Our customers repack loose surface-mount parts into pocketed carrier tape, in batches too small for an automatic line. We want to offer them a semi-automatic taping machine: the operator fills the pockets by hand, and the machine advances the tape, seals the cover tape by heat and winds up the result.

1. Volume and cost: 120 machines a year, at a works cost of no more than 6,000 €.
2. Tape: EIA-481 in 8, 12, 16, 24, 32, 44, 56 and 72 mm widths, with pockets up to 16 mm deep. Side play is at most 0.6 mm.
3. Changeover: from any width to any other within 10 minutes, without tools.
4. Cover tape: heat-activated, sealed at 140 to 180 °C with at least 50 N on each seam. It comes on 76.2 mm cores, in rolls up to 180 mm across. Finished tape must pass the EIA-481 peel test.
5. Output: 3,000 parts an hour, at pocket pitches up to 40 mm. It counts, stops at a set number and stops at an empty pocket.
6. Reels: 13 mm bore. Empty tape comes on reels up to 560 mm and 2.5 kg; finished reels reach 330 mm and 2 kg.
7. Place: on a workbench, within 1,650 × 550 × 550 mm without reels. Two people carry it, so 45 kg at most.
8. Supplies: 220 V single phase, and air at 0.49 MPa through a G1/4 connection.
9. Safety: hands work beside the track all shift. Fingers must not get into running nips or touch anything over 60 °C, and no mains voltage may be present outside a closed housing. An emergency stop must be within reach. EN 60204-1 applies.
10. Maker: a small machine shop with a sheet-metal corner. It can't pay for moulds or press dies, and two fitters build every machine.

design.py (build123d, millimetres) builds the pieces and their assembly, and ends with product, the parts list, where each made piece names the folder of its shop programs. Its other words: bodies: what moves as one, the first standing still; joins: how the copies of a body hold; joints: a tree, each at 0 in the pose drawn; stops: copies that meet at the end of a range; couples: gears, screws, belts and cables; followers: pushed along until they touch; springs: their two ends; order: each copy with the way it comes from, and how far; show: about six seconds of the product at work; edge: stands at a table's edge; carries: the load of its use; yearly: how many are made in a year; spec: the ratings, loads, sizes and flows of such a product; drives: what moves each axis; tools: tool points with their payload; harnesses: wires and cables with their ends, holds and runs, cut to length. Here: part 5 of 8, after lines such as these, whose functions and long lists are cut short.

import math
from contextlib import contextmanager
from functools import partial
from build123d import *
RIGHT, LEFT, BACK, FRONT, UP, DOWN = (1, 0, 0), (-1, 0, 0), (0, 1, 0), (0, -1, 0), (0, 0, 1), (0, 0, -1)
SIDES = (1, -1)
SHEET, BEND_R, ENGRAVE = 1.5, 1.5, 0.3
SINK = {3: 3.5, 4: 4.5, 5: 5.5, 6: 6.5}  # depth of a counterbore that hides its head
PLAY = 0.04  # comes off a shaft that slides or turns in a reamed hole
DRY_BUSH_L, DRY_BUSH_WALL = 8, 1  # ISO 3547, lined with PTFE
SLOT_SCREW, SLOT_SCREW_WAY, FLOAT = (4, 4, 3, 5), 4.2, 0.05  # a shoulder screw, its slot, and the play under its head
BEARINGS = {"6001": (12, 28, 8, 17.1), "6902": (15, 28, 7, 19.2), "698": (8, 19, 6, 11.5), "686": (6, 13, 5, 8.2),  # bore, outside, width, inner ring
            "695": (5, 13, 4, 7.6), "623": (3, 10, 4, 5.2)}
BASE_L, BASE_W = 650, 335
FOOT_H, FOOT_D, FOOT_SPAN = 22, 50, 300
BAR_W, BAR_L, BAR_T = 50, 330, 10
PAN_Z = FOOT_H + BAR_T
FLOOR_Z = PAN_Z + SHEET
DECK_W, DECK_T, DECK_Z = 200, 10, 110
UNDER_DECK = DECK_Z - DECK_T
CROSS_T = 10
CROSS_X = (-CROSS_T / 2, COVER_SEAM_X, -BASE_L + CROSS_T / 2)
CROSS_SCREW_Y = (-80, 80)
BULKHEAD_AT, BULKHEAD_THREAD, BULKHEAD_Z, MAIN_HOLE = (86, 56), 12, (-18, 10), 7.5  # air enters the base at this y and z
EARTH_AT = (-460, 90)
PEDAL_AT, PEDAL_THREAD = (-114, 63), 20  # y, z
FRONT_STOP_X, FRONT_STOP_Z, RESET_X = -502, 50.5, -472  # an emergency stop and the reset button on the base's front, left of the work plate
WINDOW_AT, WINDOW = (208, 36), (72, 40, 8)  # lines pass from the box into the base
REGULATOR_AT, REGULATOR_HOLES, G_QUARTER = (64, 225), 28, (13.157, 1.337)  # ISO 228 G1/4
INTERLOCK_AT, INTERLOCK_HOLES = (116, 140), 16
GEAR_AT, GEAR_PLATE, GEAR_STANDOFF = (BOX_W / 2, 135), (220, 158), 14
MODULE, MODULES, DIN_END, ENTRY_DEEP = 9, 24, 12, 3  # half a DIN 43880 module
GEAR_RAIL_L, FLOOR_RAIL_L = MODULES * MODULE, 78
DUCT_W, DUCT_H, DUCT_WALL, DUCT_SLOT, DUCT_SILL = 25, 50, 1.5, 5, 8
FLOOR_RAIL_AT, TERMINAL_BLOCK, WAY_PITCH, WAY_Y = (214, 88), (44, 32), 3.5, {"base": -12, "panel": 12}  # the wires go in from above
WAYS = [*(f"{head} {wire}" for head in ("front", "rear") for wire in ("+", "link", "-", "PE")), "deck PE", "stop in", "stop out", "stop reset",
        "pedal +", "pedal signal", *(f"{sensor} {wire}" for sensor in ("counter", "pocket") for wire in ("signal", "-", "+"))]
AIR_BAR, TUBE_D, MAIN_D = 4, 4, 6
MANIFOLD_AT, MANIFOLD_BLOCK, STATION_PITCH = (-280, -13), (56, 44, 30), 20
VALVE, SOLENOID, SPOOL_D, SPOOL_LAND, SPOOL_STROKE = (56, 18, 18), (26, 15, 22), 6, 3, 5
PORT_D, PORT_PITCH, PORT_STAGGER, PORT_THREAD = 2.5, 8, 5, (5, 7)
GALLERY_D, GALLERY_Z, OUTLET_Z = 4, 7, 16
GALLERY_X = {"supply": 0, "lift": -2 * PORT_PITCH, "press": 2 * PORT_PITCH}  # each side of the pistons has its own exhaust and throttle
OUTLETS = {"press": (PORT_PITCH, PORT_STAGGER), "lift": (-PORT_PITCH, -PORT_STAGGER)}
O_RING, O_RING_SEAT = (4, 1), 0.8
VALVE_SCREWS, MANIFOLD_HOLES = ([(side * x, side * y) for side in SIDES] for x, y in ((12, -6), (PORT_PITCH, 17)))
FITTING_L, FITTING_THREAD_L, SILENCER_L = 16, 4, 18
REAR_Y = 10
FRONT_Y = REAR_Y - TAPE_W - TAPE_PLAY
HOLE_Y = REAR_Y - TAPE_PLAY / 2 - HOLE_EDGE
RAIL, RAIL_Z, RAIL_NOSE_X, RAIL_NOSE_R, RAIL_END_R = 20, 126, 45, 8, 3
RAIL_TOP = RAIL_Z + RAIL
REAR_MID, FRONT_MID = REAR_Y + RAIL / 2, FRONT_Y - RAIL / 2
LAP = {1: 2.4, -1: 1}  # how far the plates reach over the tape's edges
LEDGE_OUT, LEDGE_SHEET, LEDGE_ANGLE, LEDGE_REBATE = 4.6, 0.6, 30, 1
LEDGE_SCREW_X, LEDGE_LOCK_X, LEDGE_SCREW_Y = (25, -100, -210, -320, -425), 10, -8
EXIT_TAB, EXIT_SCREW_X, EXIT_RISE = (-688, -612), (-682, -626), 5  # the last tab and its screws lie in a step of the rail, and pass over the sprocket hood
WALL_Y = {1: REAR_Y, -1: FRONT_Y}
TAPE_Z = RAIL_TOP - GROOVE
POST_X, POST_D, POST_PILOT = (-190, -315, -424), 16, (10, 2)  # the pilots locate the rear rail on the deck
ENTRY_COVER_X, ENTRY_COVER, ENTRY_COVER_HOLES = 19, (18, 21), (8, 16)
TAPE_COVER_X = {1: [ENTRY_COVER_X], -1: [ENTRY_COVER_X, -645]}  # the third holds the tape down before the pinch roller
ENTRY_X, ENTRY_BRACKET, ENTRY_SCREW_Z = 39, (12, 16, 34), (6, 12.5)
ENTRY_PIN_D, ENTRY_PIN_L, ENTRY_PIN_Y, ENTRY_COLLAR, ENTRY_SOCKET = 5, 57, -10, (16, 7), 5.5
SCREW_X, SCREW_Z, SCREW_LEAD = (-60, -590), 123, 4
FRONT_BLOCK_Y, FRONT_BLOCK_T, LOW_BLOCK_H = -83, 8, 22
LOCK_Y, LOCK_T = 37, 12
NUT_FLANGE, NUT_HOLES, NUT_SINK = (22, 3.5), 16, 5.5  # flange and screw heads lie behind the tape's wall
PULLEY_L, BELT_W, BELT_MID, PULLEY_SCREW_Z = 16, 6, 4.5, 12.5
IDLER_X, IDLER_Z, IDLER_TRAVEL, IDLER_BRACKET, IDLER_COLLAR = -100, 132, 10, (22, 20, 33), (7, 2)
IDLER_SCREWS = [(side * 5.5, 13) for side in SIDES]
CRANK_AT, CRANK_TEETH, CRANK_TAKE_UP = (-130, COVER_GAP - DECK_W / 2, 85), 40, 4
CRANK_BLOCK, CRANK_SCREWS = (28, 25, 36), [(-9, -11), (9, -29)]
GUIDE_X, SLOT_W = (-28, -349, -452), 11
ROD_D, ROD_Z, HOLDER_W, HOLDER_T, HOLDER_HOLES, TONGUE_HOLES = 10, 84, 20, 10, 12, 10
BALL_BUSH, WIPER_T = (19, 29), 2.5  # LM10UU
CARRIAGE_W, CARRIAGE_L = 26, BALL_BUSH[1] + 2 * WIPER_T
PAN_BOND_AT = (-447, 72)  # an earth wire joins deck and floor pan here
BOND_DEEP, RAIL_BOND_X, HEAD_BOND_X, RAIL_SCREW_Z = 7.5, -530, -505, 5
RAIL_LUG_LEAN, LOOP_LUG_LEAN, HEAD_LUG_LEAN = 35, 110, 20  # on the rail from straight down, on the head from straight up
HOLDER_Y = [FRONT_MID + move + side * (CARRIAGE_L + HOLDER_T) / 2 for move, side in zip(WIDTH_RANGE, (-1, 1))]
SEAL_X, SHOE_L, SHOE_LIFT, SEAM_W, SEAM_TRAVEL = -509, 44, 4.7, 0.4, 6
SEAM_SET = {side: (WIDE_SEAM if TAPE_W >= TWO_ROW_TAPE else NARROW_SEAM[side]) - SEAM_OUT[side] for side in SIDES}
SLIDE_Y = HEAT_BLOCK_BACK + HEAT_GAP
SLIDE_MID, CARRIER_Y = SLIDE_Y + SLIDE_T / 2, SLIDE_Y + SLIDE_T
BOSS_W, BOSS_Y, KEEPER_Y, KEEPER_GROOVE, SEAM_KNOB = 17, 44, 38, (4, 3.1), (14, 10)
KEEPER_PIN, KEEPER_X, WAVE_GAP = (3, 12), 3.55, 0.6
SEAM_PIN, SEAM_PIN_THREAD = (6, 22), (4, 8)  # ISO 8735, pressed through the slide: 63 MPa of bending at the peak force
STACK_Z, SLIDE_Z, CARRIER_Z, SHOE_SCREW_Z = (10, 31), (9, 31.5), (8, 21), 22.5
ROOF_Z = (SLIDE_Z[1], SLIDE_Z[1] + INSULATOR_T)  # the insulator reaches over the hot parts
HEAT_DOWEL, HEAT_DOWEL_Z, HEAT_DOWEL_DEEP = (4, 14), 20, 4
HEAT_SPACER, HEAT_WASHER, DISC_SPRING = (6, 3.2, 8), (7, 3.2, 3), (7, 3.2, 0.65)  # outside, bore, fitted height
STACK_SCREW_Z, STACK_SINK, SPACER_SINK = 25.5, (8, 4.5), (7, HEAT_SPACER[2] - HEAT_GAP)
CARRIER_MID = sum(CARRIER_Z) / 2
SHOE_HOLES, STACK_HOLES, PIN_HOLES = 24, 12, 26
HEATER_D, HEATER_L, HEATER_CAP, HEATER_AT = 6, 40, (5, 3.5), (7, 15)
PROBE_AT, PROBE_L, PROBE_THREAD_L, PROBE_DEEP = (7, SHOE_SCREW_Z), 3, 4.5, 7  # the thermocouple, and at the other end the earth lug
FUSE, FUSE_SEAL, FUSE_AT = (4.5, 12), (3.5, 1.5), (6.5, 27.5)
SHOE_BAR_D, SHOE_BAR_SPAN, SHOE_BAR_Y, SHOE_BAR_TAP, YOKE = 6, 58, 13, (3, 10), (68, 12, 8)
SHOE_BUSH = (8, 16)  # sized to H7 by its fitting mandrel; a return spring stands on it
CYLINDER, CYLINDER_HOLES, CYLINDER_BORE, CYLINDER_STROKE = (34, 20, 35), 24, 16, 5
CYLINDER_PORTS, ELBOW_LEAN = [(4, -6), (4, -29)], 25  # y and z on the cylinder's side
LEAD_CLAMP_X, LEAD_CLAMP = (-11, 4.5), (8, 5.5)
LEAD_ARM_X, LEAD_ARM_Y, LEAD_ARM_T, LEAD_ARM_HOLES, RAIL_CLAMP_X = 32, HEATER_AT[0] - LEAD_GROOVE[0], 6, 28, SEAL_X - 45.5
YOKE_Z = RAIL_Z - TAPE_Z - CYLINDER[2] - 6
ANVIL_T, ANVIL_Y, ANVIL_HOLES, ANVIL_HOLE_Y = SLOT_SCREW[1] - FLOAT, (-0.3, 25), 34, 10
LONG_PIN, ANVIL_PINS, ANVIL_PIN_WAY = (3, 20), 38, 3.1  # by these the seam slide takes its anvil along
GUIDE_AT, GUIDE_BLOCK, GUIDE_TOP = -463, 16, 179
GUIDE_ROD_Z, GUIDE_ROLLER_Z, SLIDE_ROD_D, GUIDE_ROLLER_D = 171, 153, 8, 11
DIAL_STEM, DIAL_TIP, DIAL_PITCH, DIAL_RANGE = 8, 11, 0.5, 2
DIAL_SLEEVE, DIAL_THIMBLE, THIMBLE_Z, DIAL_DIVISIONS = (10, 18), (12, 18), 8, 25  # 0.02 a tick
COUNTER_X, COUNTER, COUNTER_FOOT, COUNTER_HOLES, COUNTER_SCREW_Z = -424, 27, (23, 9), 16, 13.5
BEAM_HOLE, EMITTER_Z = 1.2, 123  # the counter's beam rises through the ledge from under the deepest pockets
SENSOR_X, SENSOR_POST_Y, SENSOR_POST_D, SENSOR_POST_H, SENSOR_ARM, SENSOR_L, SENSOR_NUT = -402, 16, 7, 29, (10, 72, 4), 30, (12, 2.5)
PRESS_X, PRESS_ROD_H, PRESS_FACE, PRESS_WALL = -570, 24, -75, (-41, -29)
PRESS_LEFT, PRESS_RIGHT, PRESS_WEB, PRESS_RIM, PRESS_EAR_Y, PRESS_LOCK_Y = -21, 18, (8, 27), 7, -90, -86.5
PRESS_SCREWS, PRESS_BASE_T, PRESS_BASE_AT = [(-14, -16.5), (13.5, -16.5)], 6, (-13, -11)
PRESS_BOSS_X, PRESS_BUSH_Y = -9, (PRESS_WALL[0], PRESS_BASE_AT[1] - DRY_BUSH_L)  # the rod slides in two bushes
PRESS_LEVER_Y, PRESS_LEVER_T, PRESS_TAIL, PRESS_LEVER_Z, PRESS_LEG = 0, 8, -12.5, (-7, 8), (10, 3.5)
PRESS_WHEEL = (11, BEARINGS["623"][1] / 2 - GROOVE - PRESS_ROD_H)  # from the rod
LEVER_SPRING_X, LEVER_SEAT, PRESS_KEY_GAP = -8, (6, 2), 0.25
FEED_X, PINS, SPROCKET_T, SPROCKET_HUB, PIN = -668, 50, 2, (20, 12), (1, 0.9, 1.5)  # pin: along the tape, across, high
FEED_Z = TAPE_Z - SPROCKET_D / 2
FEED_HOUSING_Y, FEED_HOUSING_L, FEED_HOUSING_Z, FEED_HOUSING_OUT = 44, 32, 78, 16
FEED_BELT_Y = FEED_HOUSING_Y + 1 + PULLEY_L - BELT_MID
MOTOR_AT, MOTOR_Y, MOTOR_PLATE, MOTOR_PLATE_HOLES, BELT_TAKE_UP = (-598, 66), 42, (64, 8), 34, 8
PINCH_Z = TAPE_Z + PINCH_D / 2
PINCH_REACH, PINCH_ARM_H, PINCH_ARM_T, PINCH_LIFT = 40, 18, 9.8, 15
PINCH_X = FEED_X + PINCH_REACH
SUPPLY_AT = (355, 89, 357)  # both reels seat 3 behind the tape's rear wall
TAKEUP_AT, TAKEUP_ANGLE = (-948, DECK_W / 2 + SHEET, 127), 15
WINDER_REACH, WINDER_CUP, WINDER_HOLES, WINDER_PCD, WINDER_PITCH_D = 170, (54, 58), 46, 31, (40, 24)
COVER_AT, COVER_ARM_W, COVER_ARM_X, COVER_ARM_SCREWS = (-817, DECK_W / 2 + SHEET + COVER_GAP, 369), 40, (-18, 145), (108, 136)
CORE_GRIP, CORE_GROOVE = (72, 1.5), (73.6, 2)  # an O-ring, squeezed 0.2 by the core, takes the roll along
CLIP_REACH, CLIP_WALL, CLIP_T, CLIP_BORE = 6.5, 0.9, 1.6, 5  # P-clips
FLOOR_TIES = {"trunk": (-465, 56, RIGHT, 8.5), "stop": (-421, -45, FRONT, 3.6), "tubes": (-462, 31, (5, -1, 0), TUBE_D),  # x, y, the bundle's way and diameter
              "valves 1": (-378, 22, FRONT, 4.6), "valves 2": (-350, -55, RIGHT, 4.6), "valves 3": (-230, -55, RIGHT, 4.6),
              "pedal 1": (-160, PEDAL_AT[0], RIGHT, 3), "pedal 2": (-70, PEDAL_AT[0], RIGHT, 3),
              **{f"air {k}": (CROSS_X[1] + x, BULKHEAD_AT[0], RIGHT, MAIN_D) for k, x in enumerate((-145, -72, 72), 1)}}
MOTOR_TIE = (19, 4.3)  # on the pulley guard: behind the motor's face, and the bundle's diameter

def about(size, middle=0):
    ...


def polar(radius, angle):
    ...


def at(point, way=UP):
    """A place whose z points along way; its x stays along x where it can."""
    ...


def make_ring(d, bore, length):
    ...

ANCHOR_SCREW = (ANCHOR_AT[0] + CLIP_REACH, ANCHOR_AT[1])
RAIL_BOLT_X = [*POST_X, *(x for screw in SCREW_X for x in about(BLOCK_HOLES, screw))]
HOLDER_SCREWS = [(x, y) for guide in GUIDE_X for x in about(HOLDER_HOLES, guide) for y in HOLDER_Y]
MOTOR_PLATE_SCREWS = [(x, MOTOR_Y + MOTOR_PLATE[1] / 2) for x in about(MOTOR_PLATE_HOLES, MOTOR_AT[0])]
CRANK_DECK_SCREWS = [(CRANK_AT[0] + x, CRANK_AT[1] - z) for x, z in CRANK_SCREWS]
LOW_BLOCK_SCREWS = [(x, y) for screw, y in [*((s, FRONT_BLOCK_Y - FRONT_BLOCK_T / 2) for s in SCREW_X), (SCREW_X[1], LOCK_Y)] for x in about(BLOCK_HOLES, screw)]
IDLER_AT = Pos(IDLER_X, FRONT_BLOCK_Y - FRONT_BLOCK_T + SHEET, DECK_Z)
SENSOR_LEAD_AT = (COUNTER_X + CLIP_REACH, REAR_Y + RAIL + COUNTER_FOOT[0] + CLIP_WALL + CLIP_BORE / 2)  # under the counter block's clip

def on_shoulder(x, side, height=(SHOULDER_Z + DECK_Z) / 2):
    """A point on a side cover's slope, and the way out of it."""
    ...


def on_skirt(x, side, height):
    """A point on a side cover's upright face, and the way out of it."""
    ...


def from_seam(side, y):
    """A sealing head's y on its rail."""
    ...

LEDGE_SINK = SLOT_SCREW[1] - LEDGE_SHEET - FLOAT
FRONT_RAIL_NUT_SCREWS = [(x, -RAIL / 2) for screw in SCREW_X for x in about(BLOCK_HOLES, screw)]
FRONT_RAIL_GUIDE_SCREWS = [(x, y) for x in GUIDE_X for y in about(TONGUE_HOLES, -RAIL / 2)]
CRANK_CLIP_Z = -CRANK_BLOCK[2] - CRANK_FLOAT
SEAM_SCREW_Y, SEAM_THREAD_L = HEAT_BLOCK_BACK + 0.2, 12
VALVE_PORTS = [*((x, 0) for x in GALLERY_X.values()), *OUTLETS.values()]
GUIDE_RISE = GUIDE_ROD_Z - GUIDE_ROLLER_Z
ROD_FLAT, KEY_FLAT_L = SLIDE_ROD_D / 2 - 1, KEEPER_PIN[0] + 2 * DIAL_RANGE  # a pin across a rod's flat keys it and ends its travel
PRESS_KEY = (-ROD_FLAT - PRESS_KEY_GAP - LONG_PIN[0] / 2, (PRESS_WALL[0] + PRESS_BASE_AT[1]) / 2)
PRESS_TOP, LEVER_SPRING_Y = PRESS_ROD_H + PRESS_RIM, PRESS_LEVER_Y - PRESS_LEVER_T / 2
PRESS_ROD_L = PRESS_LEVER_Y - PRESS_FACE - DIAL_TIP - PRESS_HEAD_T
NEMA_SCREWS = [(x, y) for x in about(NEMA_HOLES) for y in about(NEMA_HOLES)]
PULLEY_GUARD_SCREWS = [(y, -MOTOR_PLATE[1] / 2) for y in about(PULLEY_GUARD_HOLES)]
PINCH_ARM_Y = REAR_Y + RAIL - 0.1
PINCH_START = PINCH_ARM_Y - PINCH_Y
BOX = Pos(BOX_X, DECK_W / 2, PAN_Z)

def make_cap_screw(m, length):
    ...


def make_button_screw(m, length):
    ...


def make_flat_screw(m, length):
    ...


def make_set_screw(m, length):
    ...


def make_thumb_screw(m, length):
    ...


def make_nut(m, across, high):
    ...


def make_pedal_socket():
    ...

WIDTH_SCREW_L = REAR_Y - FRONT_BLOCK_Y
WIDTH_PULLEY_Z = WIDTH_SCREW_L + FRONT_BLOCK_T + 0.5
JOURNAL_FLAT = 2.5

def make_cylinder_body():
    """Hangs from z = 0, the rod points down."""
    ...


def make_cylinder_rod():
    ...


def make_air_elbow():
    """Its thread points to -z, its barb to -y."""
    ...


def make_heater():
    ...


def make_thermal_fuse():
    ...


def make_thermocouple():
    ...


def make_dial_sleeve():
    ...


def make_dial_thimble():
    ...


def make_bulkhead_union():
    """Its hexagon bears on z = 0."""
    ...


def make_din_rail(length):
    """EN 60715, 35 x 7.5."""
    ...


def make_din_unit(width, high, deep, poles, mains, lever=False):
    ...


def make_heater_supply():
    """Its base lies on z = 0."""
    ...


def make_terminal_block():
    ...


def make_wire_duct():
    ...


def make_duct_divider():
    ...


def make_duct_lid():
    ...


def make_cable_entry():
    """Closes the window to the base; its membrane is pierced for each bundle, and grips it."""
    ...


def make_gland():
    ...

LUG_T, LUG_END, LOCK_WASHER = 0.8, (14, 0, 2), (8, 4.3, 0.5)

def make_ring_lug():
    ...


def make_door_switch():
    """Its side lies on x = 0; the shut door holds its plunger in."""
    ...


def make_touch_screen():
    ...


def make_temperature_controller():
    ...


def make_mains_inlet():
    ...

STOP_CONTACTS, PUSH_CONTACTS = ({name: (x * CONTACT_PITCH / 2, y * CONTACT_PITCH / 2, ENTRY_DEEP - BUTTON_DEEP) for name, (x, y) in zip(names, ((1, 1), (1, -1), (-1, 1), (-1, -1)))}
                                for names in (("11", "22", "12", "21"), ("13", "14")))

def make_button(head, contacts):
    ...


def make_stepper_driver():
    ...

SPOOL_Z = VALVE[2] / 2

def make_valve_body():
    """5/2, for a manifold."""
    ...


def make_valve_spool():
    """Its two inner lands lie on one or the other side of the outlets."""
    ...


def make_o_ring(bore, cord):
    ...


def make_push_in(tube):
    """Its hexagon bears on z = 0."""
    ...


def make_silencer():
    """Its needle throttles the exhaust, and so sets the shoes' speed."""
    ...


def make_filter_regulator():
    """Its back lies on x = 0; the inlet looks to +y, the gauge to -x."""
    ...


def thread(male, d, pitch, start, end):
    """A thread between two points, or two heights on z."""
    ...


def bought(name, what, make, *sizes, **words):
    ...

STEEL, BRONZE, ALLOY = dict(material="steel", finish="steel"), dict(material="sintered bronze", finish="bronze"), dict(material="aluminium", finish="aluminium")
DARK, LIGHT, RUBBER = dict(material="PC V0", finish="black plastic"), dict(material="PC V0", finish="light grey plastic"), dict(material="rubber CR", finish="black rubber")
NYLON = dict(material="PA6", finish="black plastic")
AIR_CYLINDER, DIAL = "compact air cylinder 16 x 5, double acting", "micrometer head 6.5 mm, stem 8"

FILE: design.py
bought("Cylinder body", AIR_CYLINDER, make_cylinder_body, **ALLOY, grams=50, threads=[thread(False, 5, 0.8, (-CYLINDER[0] / 2, *p), (4 - CYLINDER[0] / 2, *p)) for p in CYLINDER_PORTS])
ROD_END = YOKE_Z + TAPE_Z - RAIL_Z
bought("Cylinder rod", AIR_CYLINDER, make_cylinder_rod, **STEEL, grams=15, threads=[thread(False, 4, 0.7, ROD_END, ROD_END + 10)])
bought("Air elbow", "adjustable barb elbow M5 for tube 4 x 2.5, with sealing ring", make_air_elbow, material="brass", finish="nickel", grams=4, threads=[thread(True, 5, 0.8, 0, -3.5)])
bought("Dial sleeve", DIAL, make_dial_sleeve, **STEEL, grams=12, threads=[thread(False, 4, DIAL_PITCH, 4, 18)])
bought("Dial thimble", DIAL, make_dial_thimble, **STEEL, grams=10, threads=[thread(True, 4, DIAL_PITCH, 2, 20)])
bought("Heater", "cartridge heater 6 x 40, 24 V 80 W, with ceramic lead bush and PTFE leads", make_heater, material="stainless steel 304", finish="stainless steel", grams=7)
bought("Thermocouple", "thermocouple type K, M4", make_thermocouple, **STEEL, grams=1, threads=[thread(True, 4, 0.7, 0, -PROBE_THREAD_L)])
bought("Thermal fuse", "thermal fuse 240 C, 10 A, insulated in a steel sheath 4.5 x 12, with PTFE leads", make_thermal_fuse, **STEEL, grams=1)
for name, what in (("Optical sensor", "diffuse optical sensor"), ("Beam emitter", "through-beam optical sensor, emitter"), ("Beam receiver", "through-beam optical sensor, receiver")):
    bought(name, f"{what} M4, 24 V", make_ring, 4, 0, SENSOR_L, material="stainless steel 304", finish="chrome", grams=4, threads=[thread(True, 4, 0.7, 0, SENSOR_L)])
bought("Pedal socket", "round socket M20, 2 poles, 24 V, with cap", make_pedal_socket, material="zinc", finish="nickel", grams=45, threads=[thread(True, PEDAL_THREAD, 1, 0, -12)])
bought("Bulkhead union", "push-in bulkhead union M12 x 1 for tube 6", make_bulkhead_union, material="brass", finish="nickel", threads=[thread(True, BULKHEAD_THREAD, 1, 0, BULKHEAD_Z[0])])
bought("Bulkhead nut", "lock nut M12 x 1 for a bulkhead union", make_nut, BULKHEAD_THREAD, 16, 4, material="brass", finish="nickel", threads=[thread(False, BULKHEAD_THREAD, 1, 0, 4)])
bought("Gear rail", f"DIN rail 35 x 7.5 x {GEAR_RAIL_L}", make_din_rail, GEAR_RAIL_L, material="steel", finish="zinc steel")
bought("Terminal rail", f"DIN rail 35 x 7.5 x {FLOOR_RAIL_L}", make_din_rail, FLOOR_RAIL_L, material="steel", finish="zinc steel")
DIN_UNITS = {"Breaker": ("circuit breaker 2 poles, 220 V C4", (4 * MODULE, 82, 68, 2, (2, 2), True), 210),  # width, height, depth, poles a row, mains poles above and below
             "Power supply": ("power supply 220 V to 24 V, 60 W, class II", (5 * MODULE, 90, 100, 5, (0, 5)), 330),
             "Stop relay": ("contactor relay 4 poles, coil 24 V with suppressor diode", (5 * MODULE, 84, 66, 5, (1, 1)), 200),
             "Heater relay": ("solid-state relay 24 V DC 5 A", (MODULE, 90, 80, 1, (0, 0)), 40),
             "Controller": ("PLC 24 V, 8 inputs, 6 transistor outputs, pulse output", (6 * MODULE, 90, 75, 6, (0, 0)), 220),
             "Earth terminal": ("earth terminal for 4 wires of 2.5 mm2", (MODULE, 82, 60, 1, (1, 0)), 20)}
for name, (what, size, grams) in DIN_UNITS.items():
    bought(name, f"{what}, DIN rail clip", make_din_unit, *size, **LIGHT, grams=grams)
bought("Terminal block", f"push-in terminal block 1.5 mm2, {len(WAYS)} ways at {WAY_PITCH} with 3 earth ways and 2 plug-in bridges, DIN rail clip", make_terminal_block, **LIGHT, grams=90)
bought("Heater supply", "enclosed power supply 220 V to 24 V, 200 W, 194 x 55 x 26, fanless", make_heater_supply, **ALLOY, grams=470)
bought("Weld stud", "weld stud M3 x 6, ISO 13918", make_ring, 3, 0, 6, material="mild steel S235", finish="copper", threads=[thread(True, 3, 0.5, 0.5, 6)])
bought("Supply nut", "ISO4032 M3", make_nut, 3, 5.5, 2.4)
DUCT = dict(material="PVC", finish="grey plastic")
bought("Wire duct", f"slotted wiring duct {DUCT_W} x {DUCT_H} x {GEAR_RAIL_L}", make_wire_duct, **DUCT)
bought("Duct divider", f"snap-in divider for a wiring duct, {DUCT_W} x {GEAR_RAIL_L}", make_duct_divider, **DUCT)
bought("Duct lid", f"lid for a wiring duct, {DUCT_W} x {GEAR_RAIL_L}", make_duct_lid, **DUCT)
bought("Cable entry", f"membrane grommet for a cut-out of {WINDOW[0]} x {WINDOW[1]}", make_cable_entry, **RUBBER)
bought("Gland", "GLAND M12", make_gland)
bought("Gland nut", "lock nut M12 x 1.5 for a gland", make_nut, 12, 15, 4, **NYLON, threads=[thread(False, 12, 1.5, 0, 4)])
bought("Earth stud", "STUD M4x10", make_ring, 4, 0, 10)
bought("Ring lug", "crimp ring terminal M4", make_ring_lug, material="copper", finish="tin")
bought("Door switch", "door interlock switch with plunger, 24 V", make_door_switch, **DARK, grams=25,
       threads=[thread(False, 4, 0.7, (0, 0, z), (8, 0, z)) for z in about(INTERLOCK_HOLES)])
bought("Touch screen", "touch screen 4.3 inch, 24 V 4 W", make_touch_screen, **DARK, grams=280)
bought("Temperature controller", "PID temperature controller 48 x 48, 220 V, with alarm cut-out", make_temperature_controller, **DARK, grams=130)
bought("Mains inlet", "mains inlet C14 with switch and fuse, 220 V 4 A", make_mains_inlet, **DARK, grams=35)
BUTTON_THREAD = [thread(True, 22, 1, 0, -14)]
bought("Emergency stop", "emergency stop button 22 mm, 2 NC", make_button, [(29, 8), (18, 10), (38, 12)], STOP_CONTACTS, material="PC V0", finish="red plastic", grams=55, threads=BUTTON_THREAD)
bought("Push button", "push button 22 mm, 1 NO", make_button, [(28, 7), (22, 2)], PUSH_CONTACTS, material="PC V0", finish="green plastic", grams=30, threads=BUTTON_THREAD)
bought("Reset button", "push button 22 mm, 1 NO, blue", make_button, [(28, 7), (22, 2)], PUSH_CONTACTS, material="PC V0", finish="blue plastic", grams=30, threads=BUTTON_THREAD)
bought("Button nut", "ring nut M22 x 1", make_ring, 28, 22, 6, **DARK, threads=[thread(False, 22, 1, 0, 6)])
bought("Stepper driver", "stepper driver 24 V 3 A", make_stepper_driver, material="aluminium", finish="black paint", grams=260)
SOLENOID_VALVE = "5/2 solenoid valve for a manifold, air piloted, spring return, 24 V 2.5 W"
bought("Valve body", SOLENOID_VALVE, make_valve_body, **ALLOY, grams=70)
bought("Valve spool", SOLENOID_VALVE, make_valve_spool, **ALLOY, grams=2)
bought("O-ring", f"ORING {O_RING[0]}x{O_RING[1]}", make_o_ring, *O_RING, material="rubber NBR")
bought("Core O-ring", f"ORING {CORE_GRIP[0]}x{CORE_GRIP[1]}", make_o_ring, CORE_GROOVE[0], CORE_GRIP[1], material="rubber NBR")  # stretched into its groove
FITTING = dict(material="brass", finish="nickel", threads=[thread(True, PORT_THREAD[0], 0.8, 0, -FITTING_THREAD_L)])
for name, tube in (("Outlet fitting", TUBE_D), ("Inlet fitting", MAIN_D)):
    bought(name, f"push-in fitting M5 for tube {tube}, with sealing ring", make_push_in, tube, **FITTING)
bought("Silencer", "throttle silencer M5", make_silencer, **FITTING)
bought("Filter regulator", "filter regulator G1/4 with gauge and drain", make_filter_regulator, **ALLOY, grams=260,
       threads=[thread(False, 4, 0.7, (0, y, 0), (-8, y, 0)) for y in about(REGULATOR_HOLES)] + [thread(False, *G_QUARTER, (-20, 20, 0), (-20, 9, 0))])
SCREWS = {"Cap": ("ISO4762", make_cap_screw), "Button": ("ISO7380", make_button_screw), "Flat": ("ISO10642", make_flat_screw), "Set": ("ISO4026", make_set_screw),
          "Thumb": ("knurled thumb screw", make_thumb_screw), "Nylon-tip": ("set screw with nylon tip", make_set_screw),
          "Nylon-tip thumb": ("knurled thumb screw with nylon tip", make_thumb_screw), "Stainless": ("stainless socket cap screw A2-70", make_cap_screw)}
COARSE = {3: 0.5, 4: 0.7}

# ======================================================================== putting it together
# Shoulder screws, the stay screw, the set screws of hubs and pulleys and the screws of the sealing heads go in with thread locker, in the heads one for 230 C.
PLACES, BODIES, JOINS, STEPS, MOVING = {}, {"frame": []}, [], [[]], ["frame"]


def way_of(place, way=UP):
    """A direction of a place, in the machine's frame."""
    return [round(v, 6) + 0 for v in (place * Pos(*way)).position - place.position]


def point_of(place, point=(0, 0, 0)):
    return [round(v, 4) for v in (place * Pos(*point)).position]


def new_copy(name, place, body=None):
    PLACES.setdefault(name, []).append(place)
    copy = f"{name}-{len(PLACES[name])}"
    BODIES.setdefault(body or MOVING[-1], []).append(copy)
    return copy


def step(copies, way=None, travel=40, **words):
    STEPS[-1].append({"put": copies, **({"from": list(way), "travel": travel} if way else {}), **words})
    return copies


def put(name, places, way=None, travel=40, join=None, **words):
    """Adds one copy, or a list of them, as a step of the assembly; join is (copy, kind)."""
    copies = step([new_copy(name, place) for place in (places if isinstance(places, list) else [places])], way, travel, **words)
    JOINS.extend([copy, *join] for copy in copies if join)
    return copies if isinstance(places, list) else copies[0]


def screws(kind, m, length, frame, points, head, then=None, travel=None, **words):
    """Screws at points of a frame, their heads toward one of its directions; then is the further way out of a closed room."""
    standard, make = SCREWS[kind]
    if not standard.startswith("ISO"):
        words = {**STEEL, "threads": [thread(True, m, COARSE[m], 0, -length)], **words}
    name = bought(f"{kind} screw M{m}x{length}", f"{standard} M{m}x{length}", make, m, length, **words)
    places, way, travel = [frame * at(p, head) for p in points], way_of(frame, head), travel or length + 1
    return put(name, places, path=[[v * travel for v in way], list(then)]) if then else put(name, places, way, travel)

def grub(m, length, frame, z, tip, way=RIGHT, kind="Set"):
    """A screw whose tip bears on a shaft along the frame's z, at that distance from its axis."""
    return screws(kind, m, length, frame, [Vector(0, 0, z) + Vector(way) * (tip + length)], way)[0]


def bearing(size, place, way, outer_in, inner_body, outer_body=None):
    """Presses a ball bearing into a copy, and gives the names of its inner and outer ring."""
    bore, d, width, ring = BEARINGS[size]
    inner = new_copy(bought(f"Bearing {size} inner", f"BEARING {size}", make_ring, ring, bore, width), place, inner_body)
    outer = new_copy(bought(f"Bearing {size} outer", f"BEARING {size}", make_ring, d, ring + 0.6, width), place, outer_body)
    if outer_in:
        JOINS.append([outer, outer_in, "press"])
    return step([inner, outer], way, 2 * width)


@contextmanager
def group(name, way=None, travel=40, **words):
    """What is put within is built aside, then fitted as one."""
    STEPS.append([])
    yield
    steps = STEPS.pop()
    STEPS[-1].append({"group": name, "steps": steps})
    step([f"@{name}"], way, travel, **words)


@contextmanager
def moving(body):
    MOVING.append(body)
    yield
    MOVING.pop()


HERE, FLIP = Location(), Rot(180, 0, 0)
TURNED = {1: HERE, -1: Rot(0, 0, 180)}
RAIL_AT = {side: Pos(0, WALL_Y[side], RAIL_Z) for side in SIDES}
HEAD_AT = {side: Pos(SEAL_X, WALL_Y[side] + from_seam(side, 0), TAPE_Z) * TURNED[side] for side in SIDES}
STACK_AT = {side: HEAD_AT[side] * Pos(0, -SEAM_SET[side], 0) for side in SIDES}
CYLINDER_AT = {side: Pos(SEAL_X, WALL_Y[side] + from_seam(side, SHOE_BAR_Y), RAIL_Z) for side in SIDES}
LEAD_ARM_AT = {side: STACK_AT[side] * Pos(0, 0, ROOF_Z[1] + LEAD_ARM_T / 2) * Rot(0, 90 - 90 * side, 0) for side in SIDES}
HEAD_CLAMP_AT = {side: LEAD_ARM_AT[side] * at((LEAD_ARM_X, LEAD_ARM_Y, 0), RIGHT) for side in SIDES}
RAIL_CLAMP_AT = {side: RAIL_AT[side] * at((RAIL_CLAMP_X, side * RAIL, RAIL_SCREW_Z), (0, side, 0)) * Rot(0, 0, 180) for side in SIDES}
EMITTER = at((COUNTER_X, HOLE_Y, EMITTER_Z), DOWN)
FRONT_STOP, RESET = at(*on_skirt(FRONT_STOP_X, -1, FRONT_STOP_Z)), at(*on_shoulder(RESET_X, -1))
WIDTH_AT = [at((x, REAR_Y, SCREW_Z), FRONT) for x in SCREW_X]
CRANK = at(CRANK_AT, FRONT)
WIDTH_BODIES, SIDE_NAME, RAIL_BODY = ("right screw", "left screw"), {1: "rear", -1: "front"}, {1: "frame", -1: "front rail"}
FEED = at((FEED_X, FEED_HOUSING_Y, FEED_Z), FRONT)
MOTOR = at((MOTOR_AT[0], MOTOR_Y, MOTOR_AT[1]), FRONT)
PINCH = at((PINCH_X, PINCH_ARM_Y, PINCH_Z), FRONT)
ROLLER = PINCH * Pos(-PINCH_REACH, 0, PINCH_START)
GUIDE_AXLE = at((GUIDE_AT, REAR_Y + RAIL, GUIDE_ROLLER_Z), FRONT)
GUIDE_ROD = GUIDE_AXLE * Pos(0, GUIDE_RISE, 0)
PRESS = Pos(PRESS_X, FRONT_Y, RAIL_TOP)
PRESS_ROD = PRESS * at((0, PRESS_LEVER_Y, PRESS_ROD_H), FRONT)
SUPPLY, COVER = at(SUPPLY_AT, FRONT), at(COVER_AT, FRONT)
TAKEUP = at(TAKEUP_AT, FRONT) * Rot(0, 0, -TAKEUP_ANGLE)
WINDER_AT = TAKEUP * Pos(WINDER_REACH, 0, 0)
GEAR = BOX * at((GEAR_AT[0], GEAR_STANDOFF, GEAR_AT[1]), BACK)
MANIFOLD, BULKHEAD = Pos(*MANIFOLD_AT, FLOOR_Z), at((-BASE_L, *BULKHEAD_AT), LEFT)
VALVE_AT = {side: MANIFOLD * Pos(0, side * STATION_PITCH / 2, MANIFOLD_BLOCK[2]) for side in SIDES[::-1]}
GALLERY_AT = {name: MANIFOLD * at((x, MANIFOLD_BLOCK[1] / 2, GALLERY_Z), BACK) for name, x in GALLERY_X.items()}
OUTLET_AT = {(side, name): MANIFOLD * at((-MANIFOLD_BLOCK[0] / 2, side * STATION_PITCH / 2 + y, OUTLET_Z), LEFT) for side in VALVE_AT for name, (_, y) in OUTLETS.items()}
SLIPPED_ON = {"in_place": "wound"}  # the belts are endless, and are slipped over their pulleys
LUGS, TIES = {}, {}
NAMED = {}  # copies that the joints and the harnesses name


def fit_lug(name, place, *then):
    """A ring lug on a serrated washer, which bites into a seat that is masked from the coat."""
    LUGS[name] = place * Pos(0, 0, LOCK_WASHER[2])
    for kind, piece, seat in (("washer", "Lock washer", place), ("lug", "Ring lug", LUGS[name])):
        NAMED[f"{name} {kind}"] = put(piece, seat, path=[way_of(place, (0, 0, 40)), *then])


def fit_earth(name, place, *then):
    """A lug and its nut on an earth stud that stands along the place's z."""
    fit_lug(name, place, *then)
    put("Earth nut", LUGS[name] * Pos(0, 0, LUG_T), path=[way_of(place, (0, 0, 40)), *then])


def fit_bond(name, place):
    """A lug and its screw at a tapped hole."""
    fit_lug(name, place)
    screws("Button", 4, 6, LUGS[name], [(0, 0, LUG_T)], UP)


def fit_ties(host, frame, way, ties, *then):
    """Sticks tie mounts on a face that looks this way; a tie has a point, and its bundle's way and diameter."""
    places = [frame * Plane(point, along, way).location for point, along, _ in ties.values()]
    for (name, (*_, d)), mount in zip(ties.items(), put("Tie mount", places, path=[[20 * v for v in way_of(frame, way)], *then], join=(host, "glue"))):
        TIES[name] = mount, d


def fit_valves():
    with group("valve block", UP):
        put("Manifold", MANIFOLD)
        for side, valve in VALVE_AT.items():
            put("O-ring", [valve * Pos(*p, -O_RING_SEAT / 2) for p in VALVE_PORTS], UP, 10)
            step([new_copy("Valve body", valve), new_copy("Valve spool", valve * at((-SPOOL_STROKE / 2, 0, SPOOL_Z), RIGHT), f"{SIDE_NAME[side]} valve")], UP)
            screws("Cap", 3, 25, valve, [(*p, VALVE[2]) for p in VALVE_SCREWS], UP)
        put("Outlet fitting", list(OUTLET_AT.values()), LEFT)
        put("Inlet fitting", GALLERY_AT["supply"], BACK)
        put("Silencer", [GALLERY_AT[name] for name in OUTLETS], BACK)
    screws("Button", 4, 8, MANIFOLD, [(*p, -SHEET) for p in MANIFOLD_HOLES], DOWN)


def fit_base():
    put("Right foot bar", Pos(-BAR_W / 2, 0, FOOT_H))
    put("Left foot bar", Pos(BAR_W / 2 - BASE_L, 0, FOOT_H), UP)
    pan = put("Floor pan", Pos(0, 0, PAN_Z), UP)
    stud = Pos(*PAN_BOND_AT, PAN_Z)
    put("Earth stud", stud, DOWN, 15, join=(pan, "press"))
    fit_earth("pan", stud * Pos(0, 0, SHEET))
    put("Anchor nut", at((*ANCHOR_SCREW, PAN_Z), DOWN), DOWN, 10, join=(pan, "press"))
    fit_valves()
    fit_ties(pan, HERE, UP, {name: ((x, y, FLOOR_Z), way, d) for name, (x, y, way, d) in FLOOR_TIES.items()})
    for name, x in zip(("Right", "Middle", "Left"), CROSS_X):
        put(f"{name} cross plate", Pos(x, 0, 0), UP)
    screws("Button", 5, 20, HERE, [(x, y, FOOT_H) for x in CROSS_X[::2] for y in CROSS_SCREW_Y], DOWN)
    screws("Button", 5, 10, HERE, [(CROSS_X[1], y, PAN_Z) for y in CROSS_SCREW_Y], DOWN)
    for k, (x, y) in enumerate((x, y) for x in about(BASE_L - BAR_W, -BASE_L / 2) for y in about(FOOT_SPAN)):
        with group(f"foot {k + 1}", DOWN, 15):
            put("Levelling foot", Pos(x, y, 0))
            put("Foot lock nut", Pos(x, y, FOOT_H - 5), UP)
    put("Pedal socket", at((0, *PEDAL_AT), RIGHT), RIGHT)
    put("Tube bush", at((CROSS_X[1] - CROSS_T / 2, *BULKHEAD_AT), LEFT), LEFT, join=("Middle cross plate-1", "snap"))
    put("Bulkhead union", BULKHEAD, LEFT)
    put("Bulkhead nut", BULKHEAD * at((0, 0, -CROSS_T), DOWN), RIGHT)
    with group("deck", UP, 90):
        deck = put("Deck", Pos(0, 0, UNDER_DECK))
        put("Deck bush", Pos(*SENSOR_LEAD_AT, DECK_Z), UP, join=(deck, "snap"))
        put("Beam emitter", EMITTER, DOWN)
        put("Thin nut", at((COUNTER_X, HOLE_Y, UNDER_DECK), DOWN), DOWN)
        put("Rod holder", [Pos(x, y, ROD_Z) for x in GUIDE_X for y in HOLDER_Y], DOWN)
        screws("Cap", 4, 12, HERE, [(*p, DECK_Z - SINK[4]) for p in HOLDER_SCREWS], UP)
        for k, x in enumerate(GUIDE_X):
            with moving("front rail"), group(f"carriage {k + 1}", DOWN):
                carriage = put("Carriage", Pos(x, FRONT_MID, ROD_Z))
                put("Linear bearing", at((x, FRONT_MID + CARRIAGE_L / 2 - WIPER_T, ROD_Z), FRONT), FRONT, join=(carriage, "press"))
                for side in SIDES:
                    put("Rod wiper", at((x, FRONT_MID + side * CARRIAGE_L / 2, ROD_Z), (0, -side, 0)), (0, side, 0), 10, join=(carriage, "press"))
        put("Guide rod", [at((x, HOLDER_Y[1] + HOLDER_T / 2, ROD_Z), FRONT) for x in GUIDE_X], FRONT, 130)
        screws("Set", 4, 5, HERE, [(x, y, ROD_Z - ROD_D / 2 - 5) for x in GUIDE_X for y in HOLDER_Y], DOWN)
        with group("feed motor", DOWN):
            put("Motor plate", MOTOR)
            step([new_copy("Feed motor case", MOTOR), new_copy("Feed motor shaft", MOTOR * FLIP, "feed rotor")], FRONT)
            screws("Cap", 4, 12, MOTOR, [(*p, 5) for p in NEMA_SCREWS], UP)
            with moving("feed rotor"):
                pulley = MOTOR * Pos(0, 0, MOTOR_Y - FEED_BELT_Y - BELT_MID)
                with group("motor pulley", BACK):
                    put("Motor pulley", pulley)
                    grub(4, 5, pulley, PULLEY_SCREW_Z, 6.35 / 2 - 0.5)
            put("Pulley guard", MOTOR, BACK)
            screws("Button", 3, 6, MOTOR, [(MOTOR_PLATE[0] / 2 + SHEET, *p) for p in PULLEY_GUARD_SCREWS], RIGHT)
            fit_ties("Pulley guard-1", MOTOR, RIGHT, {"motor": ((MOTOR_PLATE[0] / 2 + SHEET, 0, -MOTOR_TIE[0]), DOWN, MOTOR_TIE[1])})
        screws("Cap", 4, 12, HERE, [(*p, DECK_Z - SINK[4]) for p in MOTOR_PLATE_SCREWS], UP)
        with group("crank shaft", DOWN):
            holder = put("Crank block", CRANK)
            for z, way in ((-DRY_BUSH_L, FRONT), (-CRANK_BLOCK[2], BACK)):
                put("Crank bush", CRANK * Pos(0, 0, z), way, join=(holder, "press"))
            with moving("crank"):
                put("Crank shaft", CRANK, FRONT)
                put("E-clip", CRANK * Pos(0, 0, CRANK_CLIP_Z) * FLIP, LEFT)
        screws("Cap", 4, 12, HERE, [(*p, DECK_Z - SINK[4]) for p in CRANK_DECK_SCREWS], UP)
        put("Earth screw", Pos(*EARTH_AT, DECK_Z), UP)
        fit_earth("deck", Pos(*EARTH_AT, UNDER_DECK) * Rot(0, 180, 0))
        fit_bond("deck to pan", Pos(*PAN_BOND_AT, UNDER_DECK) * FLIP)
    screws("Cap", 5, 16, HERE, [(x, y, DECK_Z - SINK[5]) for x in CROSS_X for y in CROSS_SCREW_Y], UP)


def fit_lead_clamp(name, place):
    NAMED[name] = put("Lead clamp", place, way_of(place), 10)
    screws("Flat", 3, 10, place, [(0, 0, LEAD_CLAMP[1])], UP)


def fit_head(side, rail_copy):
    name, head, stack, cylinder = SIDE_NAME[side], HEAD_AT[side], STACK_AT[side], CYLINDER_AT[side]
    out, inward, bars = (0, side, 0), (0, -side, 0), [(x, SHOE_BAR_Y) for x in about(SHOE_BAR_SPAN)]
    put("Shoe bush", [head * Pos(*p, RAIL_Z - TAPE_Z) for p in bars], UP, join=(rail_copy, "press"))
    put("Shoe spring", [head * Pos(*p, RAIL_Z - TAPE_Z + SHOE_BUSH[1]) for p in bars], UP)
    with moving(f"{name} anvil"), group(f"{name} anvil", UP):
        NAMED[f"{name} anvil"] = put("Anvil" if side > 0 else "Long anvil", stack)
        NAMED[f"{name} anvil pin"], _ = put("Long pin", [stack * Pos(x, SLIDE_MID, FLOAT - ANVIL_T) for x in about(ANVIL_PINS)], UP, join=(NAMED[f"{name} anvil"], "press"))
    NAMED[f"{name} anvil screw"], _ = put("Slot screw", [head * Pos(x, ANVIL_HOLE_Y, -ANVIL_T) for x in about(ANVIL_HOLES)], UP)
    with group(f"{name} cylinder", DOWN):  # under the rail the upper elbow has no room to turn
        step([new_copy("Cylinder body", cylinder), new_copy("Cylinder rod", cylinder, f"{name} shoe")])
        put("Air elbow", [cylinder * at((-CYLINDER[0] / 2, *p), LEFT) * Rot(0, 0, 180 - ELBOW_LEAN) for p in CYLINDER_PORTS], LEFT)
    screws("Cap", 4, 45, cylinder, [(x, 0, -CYLINDER[2]) for x in about(CYLINDER_HOLES)], DOWN)
    with moving(f"{name} shoe"):
        with group(f"{name} head", UP, 80):
            with moving(f"{name} seam"):
                put("Heater block", stack)
                put("Heater", stack * at((0, *HEATER_AT), (side, 0, 0)), RIGHT, 50)
                screws("Set", 3, 12, stack, [(0, HEATER_AT[0], HEATER_AT[1] + HEATER_D / 2 + 12)], UP)
                put("Thermocouple", stack * at((side * SHOE_L / 2, *PROBE_AT), (side, 0, 0)), RIGHT)
                put("Thermal fuse", stack * at((side * SHOE_L / 2, *FUSE_AT), (-side, 0, 0)), RIGHT)
                screws("Set", 3, 5, stack, [(side * (SHOE_L - FUSE[1]) / 2, FUSE_AT[0] + FUSE[0] / 2 + 5, FUSE_AT[1])], BACK)
                put("Shoe", stack, inward)
                screws("Flat", 3, 10, stack, [(x, -SEAM_W / 2, SHOE_SCREW_Z) for x in about(SHOE_HOLES)], FRONT)
                put("Heat spacer", [stack * at((x, SLIDE_Y, STACK_SCREW_Z), FRONT) for x in about(STACK_HOLES)], out)
                with group(f"{name} seam slide", out):
                    slide = put("Seam slide", stack)
                    put("Heat dowel", stack * at((0, CARRIER_Y, HEAT_DOWEL_Z), FRONT), inward, join=(slide, "press"))
                    put("Seam pin", [stack * at((x, SLIDE_Y, CARRIER_MID), BACK) for x in about(PIN_HOLES)], out, join=(slide, "press"))
                seats = [stack * at((x, CARRIER_Y - STACK_SINK[1], STACK_SCREW_Z), BACK) for x in about(STACK_HOLES)]
                put("Heat washer", seats, out)
                put("Disc spring", [seat * Pos(0, 0, HEAT_WASHER[2]) for seat in seats], out)
                for seat in seats:
                    screws("Stainless", 3, 20, seat, [(0, 0, HEAT_WASHER[2] + DISC_SPRING[2])], UP, material="stainless steel 304", finish="stainless steel")
                fit_bond(f"{name} head", stack * Plane((-side * SHOE_L / 2, *PROBE_AT), (0, *polar(1, 90 - HEAD_LUG_LEAN)), (-side, 0, 0)).location)
            carrier = put("Shoe carrier", head, out)
            with moving(f"{name} seam"):
                NAMED[f"{name} seam stop"], _ = screws("Cap", 4, 6, stack, [(x, SLIDE_Y + SEAM_PIN[1], CARRIER_MID) for x in about(PIN_HOLES)], BACK)
            with moving(f"{name} seam screw"):
                put("Wave washer", head * at((0, BOSS_Y + WAVE_GAP, CARRIER_MID), FRONT), out)
                put("Seam screw", head * at((0, SEAM_SCREW_Y, CARRIER_MID), BACK), out)
            put("Keeper pin", head * at((KEEPER_X, KEEPER_Y, CARRIER_Z[1]), DOWN), UP, join=(carrier, "press"))
            put("Shoe bar", [head * Pos(*p, YOKE_Z) for p in bars], DOWN)
            screws("Cap", 3, 20, head, [(*p, CARRIER_Z[1]) for p in bars], UP)
            with moving(f"{name} seam"):
                put("Insulator", stack, UP)
                put("Lead arm", LEAD_ARM_AT[side], UP)
                screws("Button", 3, 16, stack, [(x, SLIDE_MID, ROOF_Z[1] + LEAD_ARM_T) for x in about(LEAD_ARM_HOLES)], UP)
                fit_lead_clamp(f"{name} head clamp", HEAD_CLAMP_AT[side])
        put("Yoke", head * Pos(0, SHOE_BAR_Y, YOKE_Z), DOWN)
        screws("Cap", 3, 16, head, [(*p, YOKE_Z - YOKE[2]) for p in bars], DOWN)
        screws("Cap", 4, 16, head, [(0, SHOE_BAR_Y, YOKE_Z - YOKE[2])], DOWN)
    fit_lead_clamp(f"{name} rail clamp", RAIL_CLAMP_AT[side])
    for bond, x, lean in ((f"{name} rail", RAIL_BOND_X, RAIL_LUG_LEAN), (f"rail to {name} head", HEAD_BOND_X, LOOP_LUG_LEAN)):
        fit_bond(bond, RAIL_AT[side] * at((x, side * RAIL, RAIL_SCREW_Z), out) * Rot(0, 0, side * (90 + lean)))


def fit_dial(place, body):
    step([new_copy("Dial sleeve", place), new_copy("Dial thimble", place, body)], FRONT)


def fit_press_roller():
    with group("press roller", UP):
        bracket = put("Press bracket", PRESS)
        for y in PRESS_BUSH_Y:
            put("Press bush", PRESS * at((0, y, PRESS_ROD_H), BACK), BACK, 50, join=(bracket, "press"))
        put("Press spring", PRESS * at((0, PRESS_WALL[0], PRESS_ROD_H), FRONT), UP)
        put("Lever spring", PRESS * Pos(LEVER_SPRING_X, LEVER_SPRING_Y, PRESS_BASE_T - LEVER_SEAT[1]), UP)
        with moving("press slide"):
            put("Press rod", PRESS_ROD * Rot(0, 0, 180), BACK, 80)
            put("E-clip", PRESS_ROD * Pos(0, 0, PRESS_ROD_L) * Rot(0, 0, -90), UP)
            put("Press lever", PRESS_ROD, BACK)
            grub(4, 8, PRESS_ROD, PRESS_LEVER_T / 2, ROD_FLAT, LEFT)
            wheel = PRESS_ROD * Pos(*PRESS_WHEEL, -1 - BEARINGS["623"][2])
            bearing("623", wheel, BACK, None, "press slide", "press wheel")
            screws("Cap", 3, 12, wheel, [(0, 0, 0)], DOWN)
        NAMED["press key"] = put("Long pin", PRESS * at((*PRESS_KEY, PRESS_TOP), DOWN), UP, join=(bracket, "press"))
        dial = PRESS * at((0, PRESS_FACE, PRESS_ROD_H), FRONT)
        fit_dial(dial, "press dial")
        grub(3, 16, dial, -DIAL_STEM / 2, SLIDE_ROD_D / 2, LEFT)
        with moving("press lock"):
            NAMED["press lock"] = grub(3, 25, dial, PRESS_FACE - PRESS_LOCK_Y, DIAL_THIMBLE[0] / 2, LEFT, "Thumb")
    screws("Cap", 3, 12, PRESS, [(*p, PRESS_BASE_T) for p in PRESS_SCREWS], UP)


def fit_idler():
    stud = IDLER_AT * at((0, 0, IDLER_Z - DECK_Z), FRONT)
    with group("belt idler", FRONT):
        put("Idler bracket", IDLER_AT)
        shaft = put("Idler stud", stud, FRONT)
        screws("Button", 3, 10, stud, [(0, 0, -SHEET)], DOWN)
        for z in (0, BEARINGS["695"][2]):
            JOINS.append([bearing("695", stud * Pos(0, 0, IDLER_COLLAR[1] + z), FRONT, None, "frame", "belt idler")[0], shaft, "press"])
    screws("Button", 4, 8, IDLER_AT, [(*p, SHEET) for p in IDLER_SCREWS], UP)


def fit_track():
    with moving("front rail"):
        with group("front rail", UP, 90):
            fit_head(-1, put("Front rail", RAIL_AT[-1]))
            for screw, body in zip(WIDTH_AT, WIDTH_BODIES):
                nut = screw * Pos(0, 0, REAR_Y - FRONT_Y)
                put("Nut block", nut, DOWN)
                step([new_copy("Width nut", nut * Pos(0, 0, NUT_SINK)), new_copy("Width screw", screw, body)], BACK, 100)
                screws("Button", 3, 10, nut, [(0, y, NUT_SINK - NUT_FLANGE[1]) for y in about(NUT_HOLES)], DOWN)
            screws("Cap", 4, 16, RAIL_AT[-1], [(*p, RAIL - SINK[4]) for p in FRONT_RAIL_NUT_SCREWS], UP)
            with moving("front ledge"):
                put("Front ledge", RAIL_AT[-1], BACK, 80)
            NAMED["ledge screw"], *_ = put("Slot screw", [RAIL_AT[-1] * at((x, LEDGE_SCREW_Y, LEDGE_SINK), DOWN) for x in LEDGE_SCREW_X], DOWN)
            put("Slot screw", [RAIL_AT[-1] * at((x, LEDGE_SCREW_Y, EXIT_RISE + LEDGE_SINK), DOWN) for x in EXIT_SCREW_X], DOWN)
            with moving("ledge lock"):
                NAMED["ledge lock"], = screws("Thumb", 4, 10, RAIL_AT[-1], [(LEDGE_LOCK_X, LEDGE_SCREW_Y, -LEDGE_SHEET)], DOWN)
        screws("Cap", 4, 25, RAIL_AT[-1], [(*p, RAIL - SINK[4]) for p in FRONT_RAIL_GUIDE_SCREWS], UP)
        bracket = RAIL_AT[-1] * Pos(ENTRY_X, -RAIL, 0)
        pin = bracket * at((-ENTRY_BRACKET[0] / 2, ENTRY_PIN_Y, 0), RIGHT)
        with group("entry guide", FRONT):
            seat = put("Entry bracket", bracket)
            put("Entry pin", pin, RIGHT, join=(seat, "press"))
            collar = pin * Pos(0, 0, ENTRY_PIN_L - ENTRY_SOCKET) * Rot(0, 0, 180)
            put("Entry collar", collar, RIGHT)
            grub(3, 5, collar, ENTRY_SOCKET / 2, (ENTRY_PIN_D - PLAY) / 2)
        screws("Cap", 3, 20, bracket, [(0, SINK[3] - ENTRY_BRACKET[1], z) for z in ENTRY_SCREW_Z], FRONT)
    NAMED["anchor"] = put("Cable clip", Pos(*ANCHOR_SCREW, FLOOR_Z) * TURNED[-1], UP, 90)  # through the deck's window
    screws("Button", 3, 6, HERE, [(*ANCHOR_SCREW, FLOOR_Z + CLIP_T)], UP, travel=90)
    for k, (screw, body) in enumerate(zip(WIDTH_AT, WIDTH_BODIES), 1):
        for name, z, seat, way, mouth in (("Front bearing block", WIDTH_SCREW_L, WIDTH_SCREW_L, FRONT, BACK), ("Rear bearing block", -RAIL, -BEARINGS["686"][2], BACK, FRONT)):
            with group(f"{name.lower()} {k}", way, 50):
                inner, _ = bearing("686", screw * Pos(0, 0, seat), mouth, put(name, screw * Pos(0, 0, z)), body)
            JOINS.append([inner, f"Width screw-{k}", "press"])
    lock = WIDTH_AT[1] * Pos(0, 0, REAR_Y - LOCK_Y - LOCK_T / 2)
    put("Lock block", lock, BACK)
    screws("Cap", 4, 30, HERE, [(*p, DECK_Z + LOW_BLOCK_H) for p in LOW_BLOCK_SCREWS], UP)
    with moving("width lock"):
        NAMED["width lock"] = grub(4, 25, lock, LOCK_T / 2, BEARINGS["686"][0] / 2, BACK, "Thumb")
    for screw, body in zip(WIDTH_AT, WIDTH_BODIES):
        with moving(body):
            pulley = screw * Pos(0, 0, WIDTH_PULLEY_Z)
            with group(f"{body} pulley", FRONT):
                put("Width pulley", pulley)
                grub(4, 5, pulley, PULLEY_SCREW_Z, JOURNAL_FLAT)
    fit_idler()
    put("Width belt", WIDTH_AT[1] * Pos(0, 0, WIDTH_PULLEY_Z + BELT_MID), **SLIPPED_ON)
    with moving("front rail"):
        fit_press_roller()
    put("Rail post", [Pos(x, REAR_MID, DECK_Z) for x in POST_X], UP)
    with group("rear rail", UP, 110):
        fit_head(1, put("Rear rail", RAIL_AT[1]))
    screws("Cap", 4, 40, HERE, [(x, REAR_MID, RAIL_TOP - SINK[4]) for x in RAIL_BOLT_X], UP)
    for side, body in RAIL_BODY.items():
        edge = RAIL_AT[side] * Pos(0, -side * LAP[side], RAIL)
        with moving(body):
            put("Entry cover", [edge * Pos(x, 0, 0) * TURNED[side] for x in TAPE_COVER_X[side]], UP)
            screws("Button", 3, 6, edge, [(x, side * y, SHEET) for x in TAPE_COVER_X[side] for y in ENTRY_COVER_HOLES], UP)
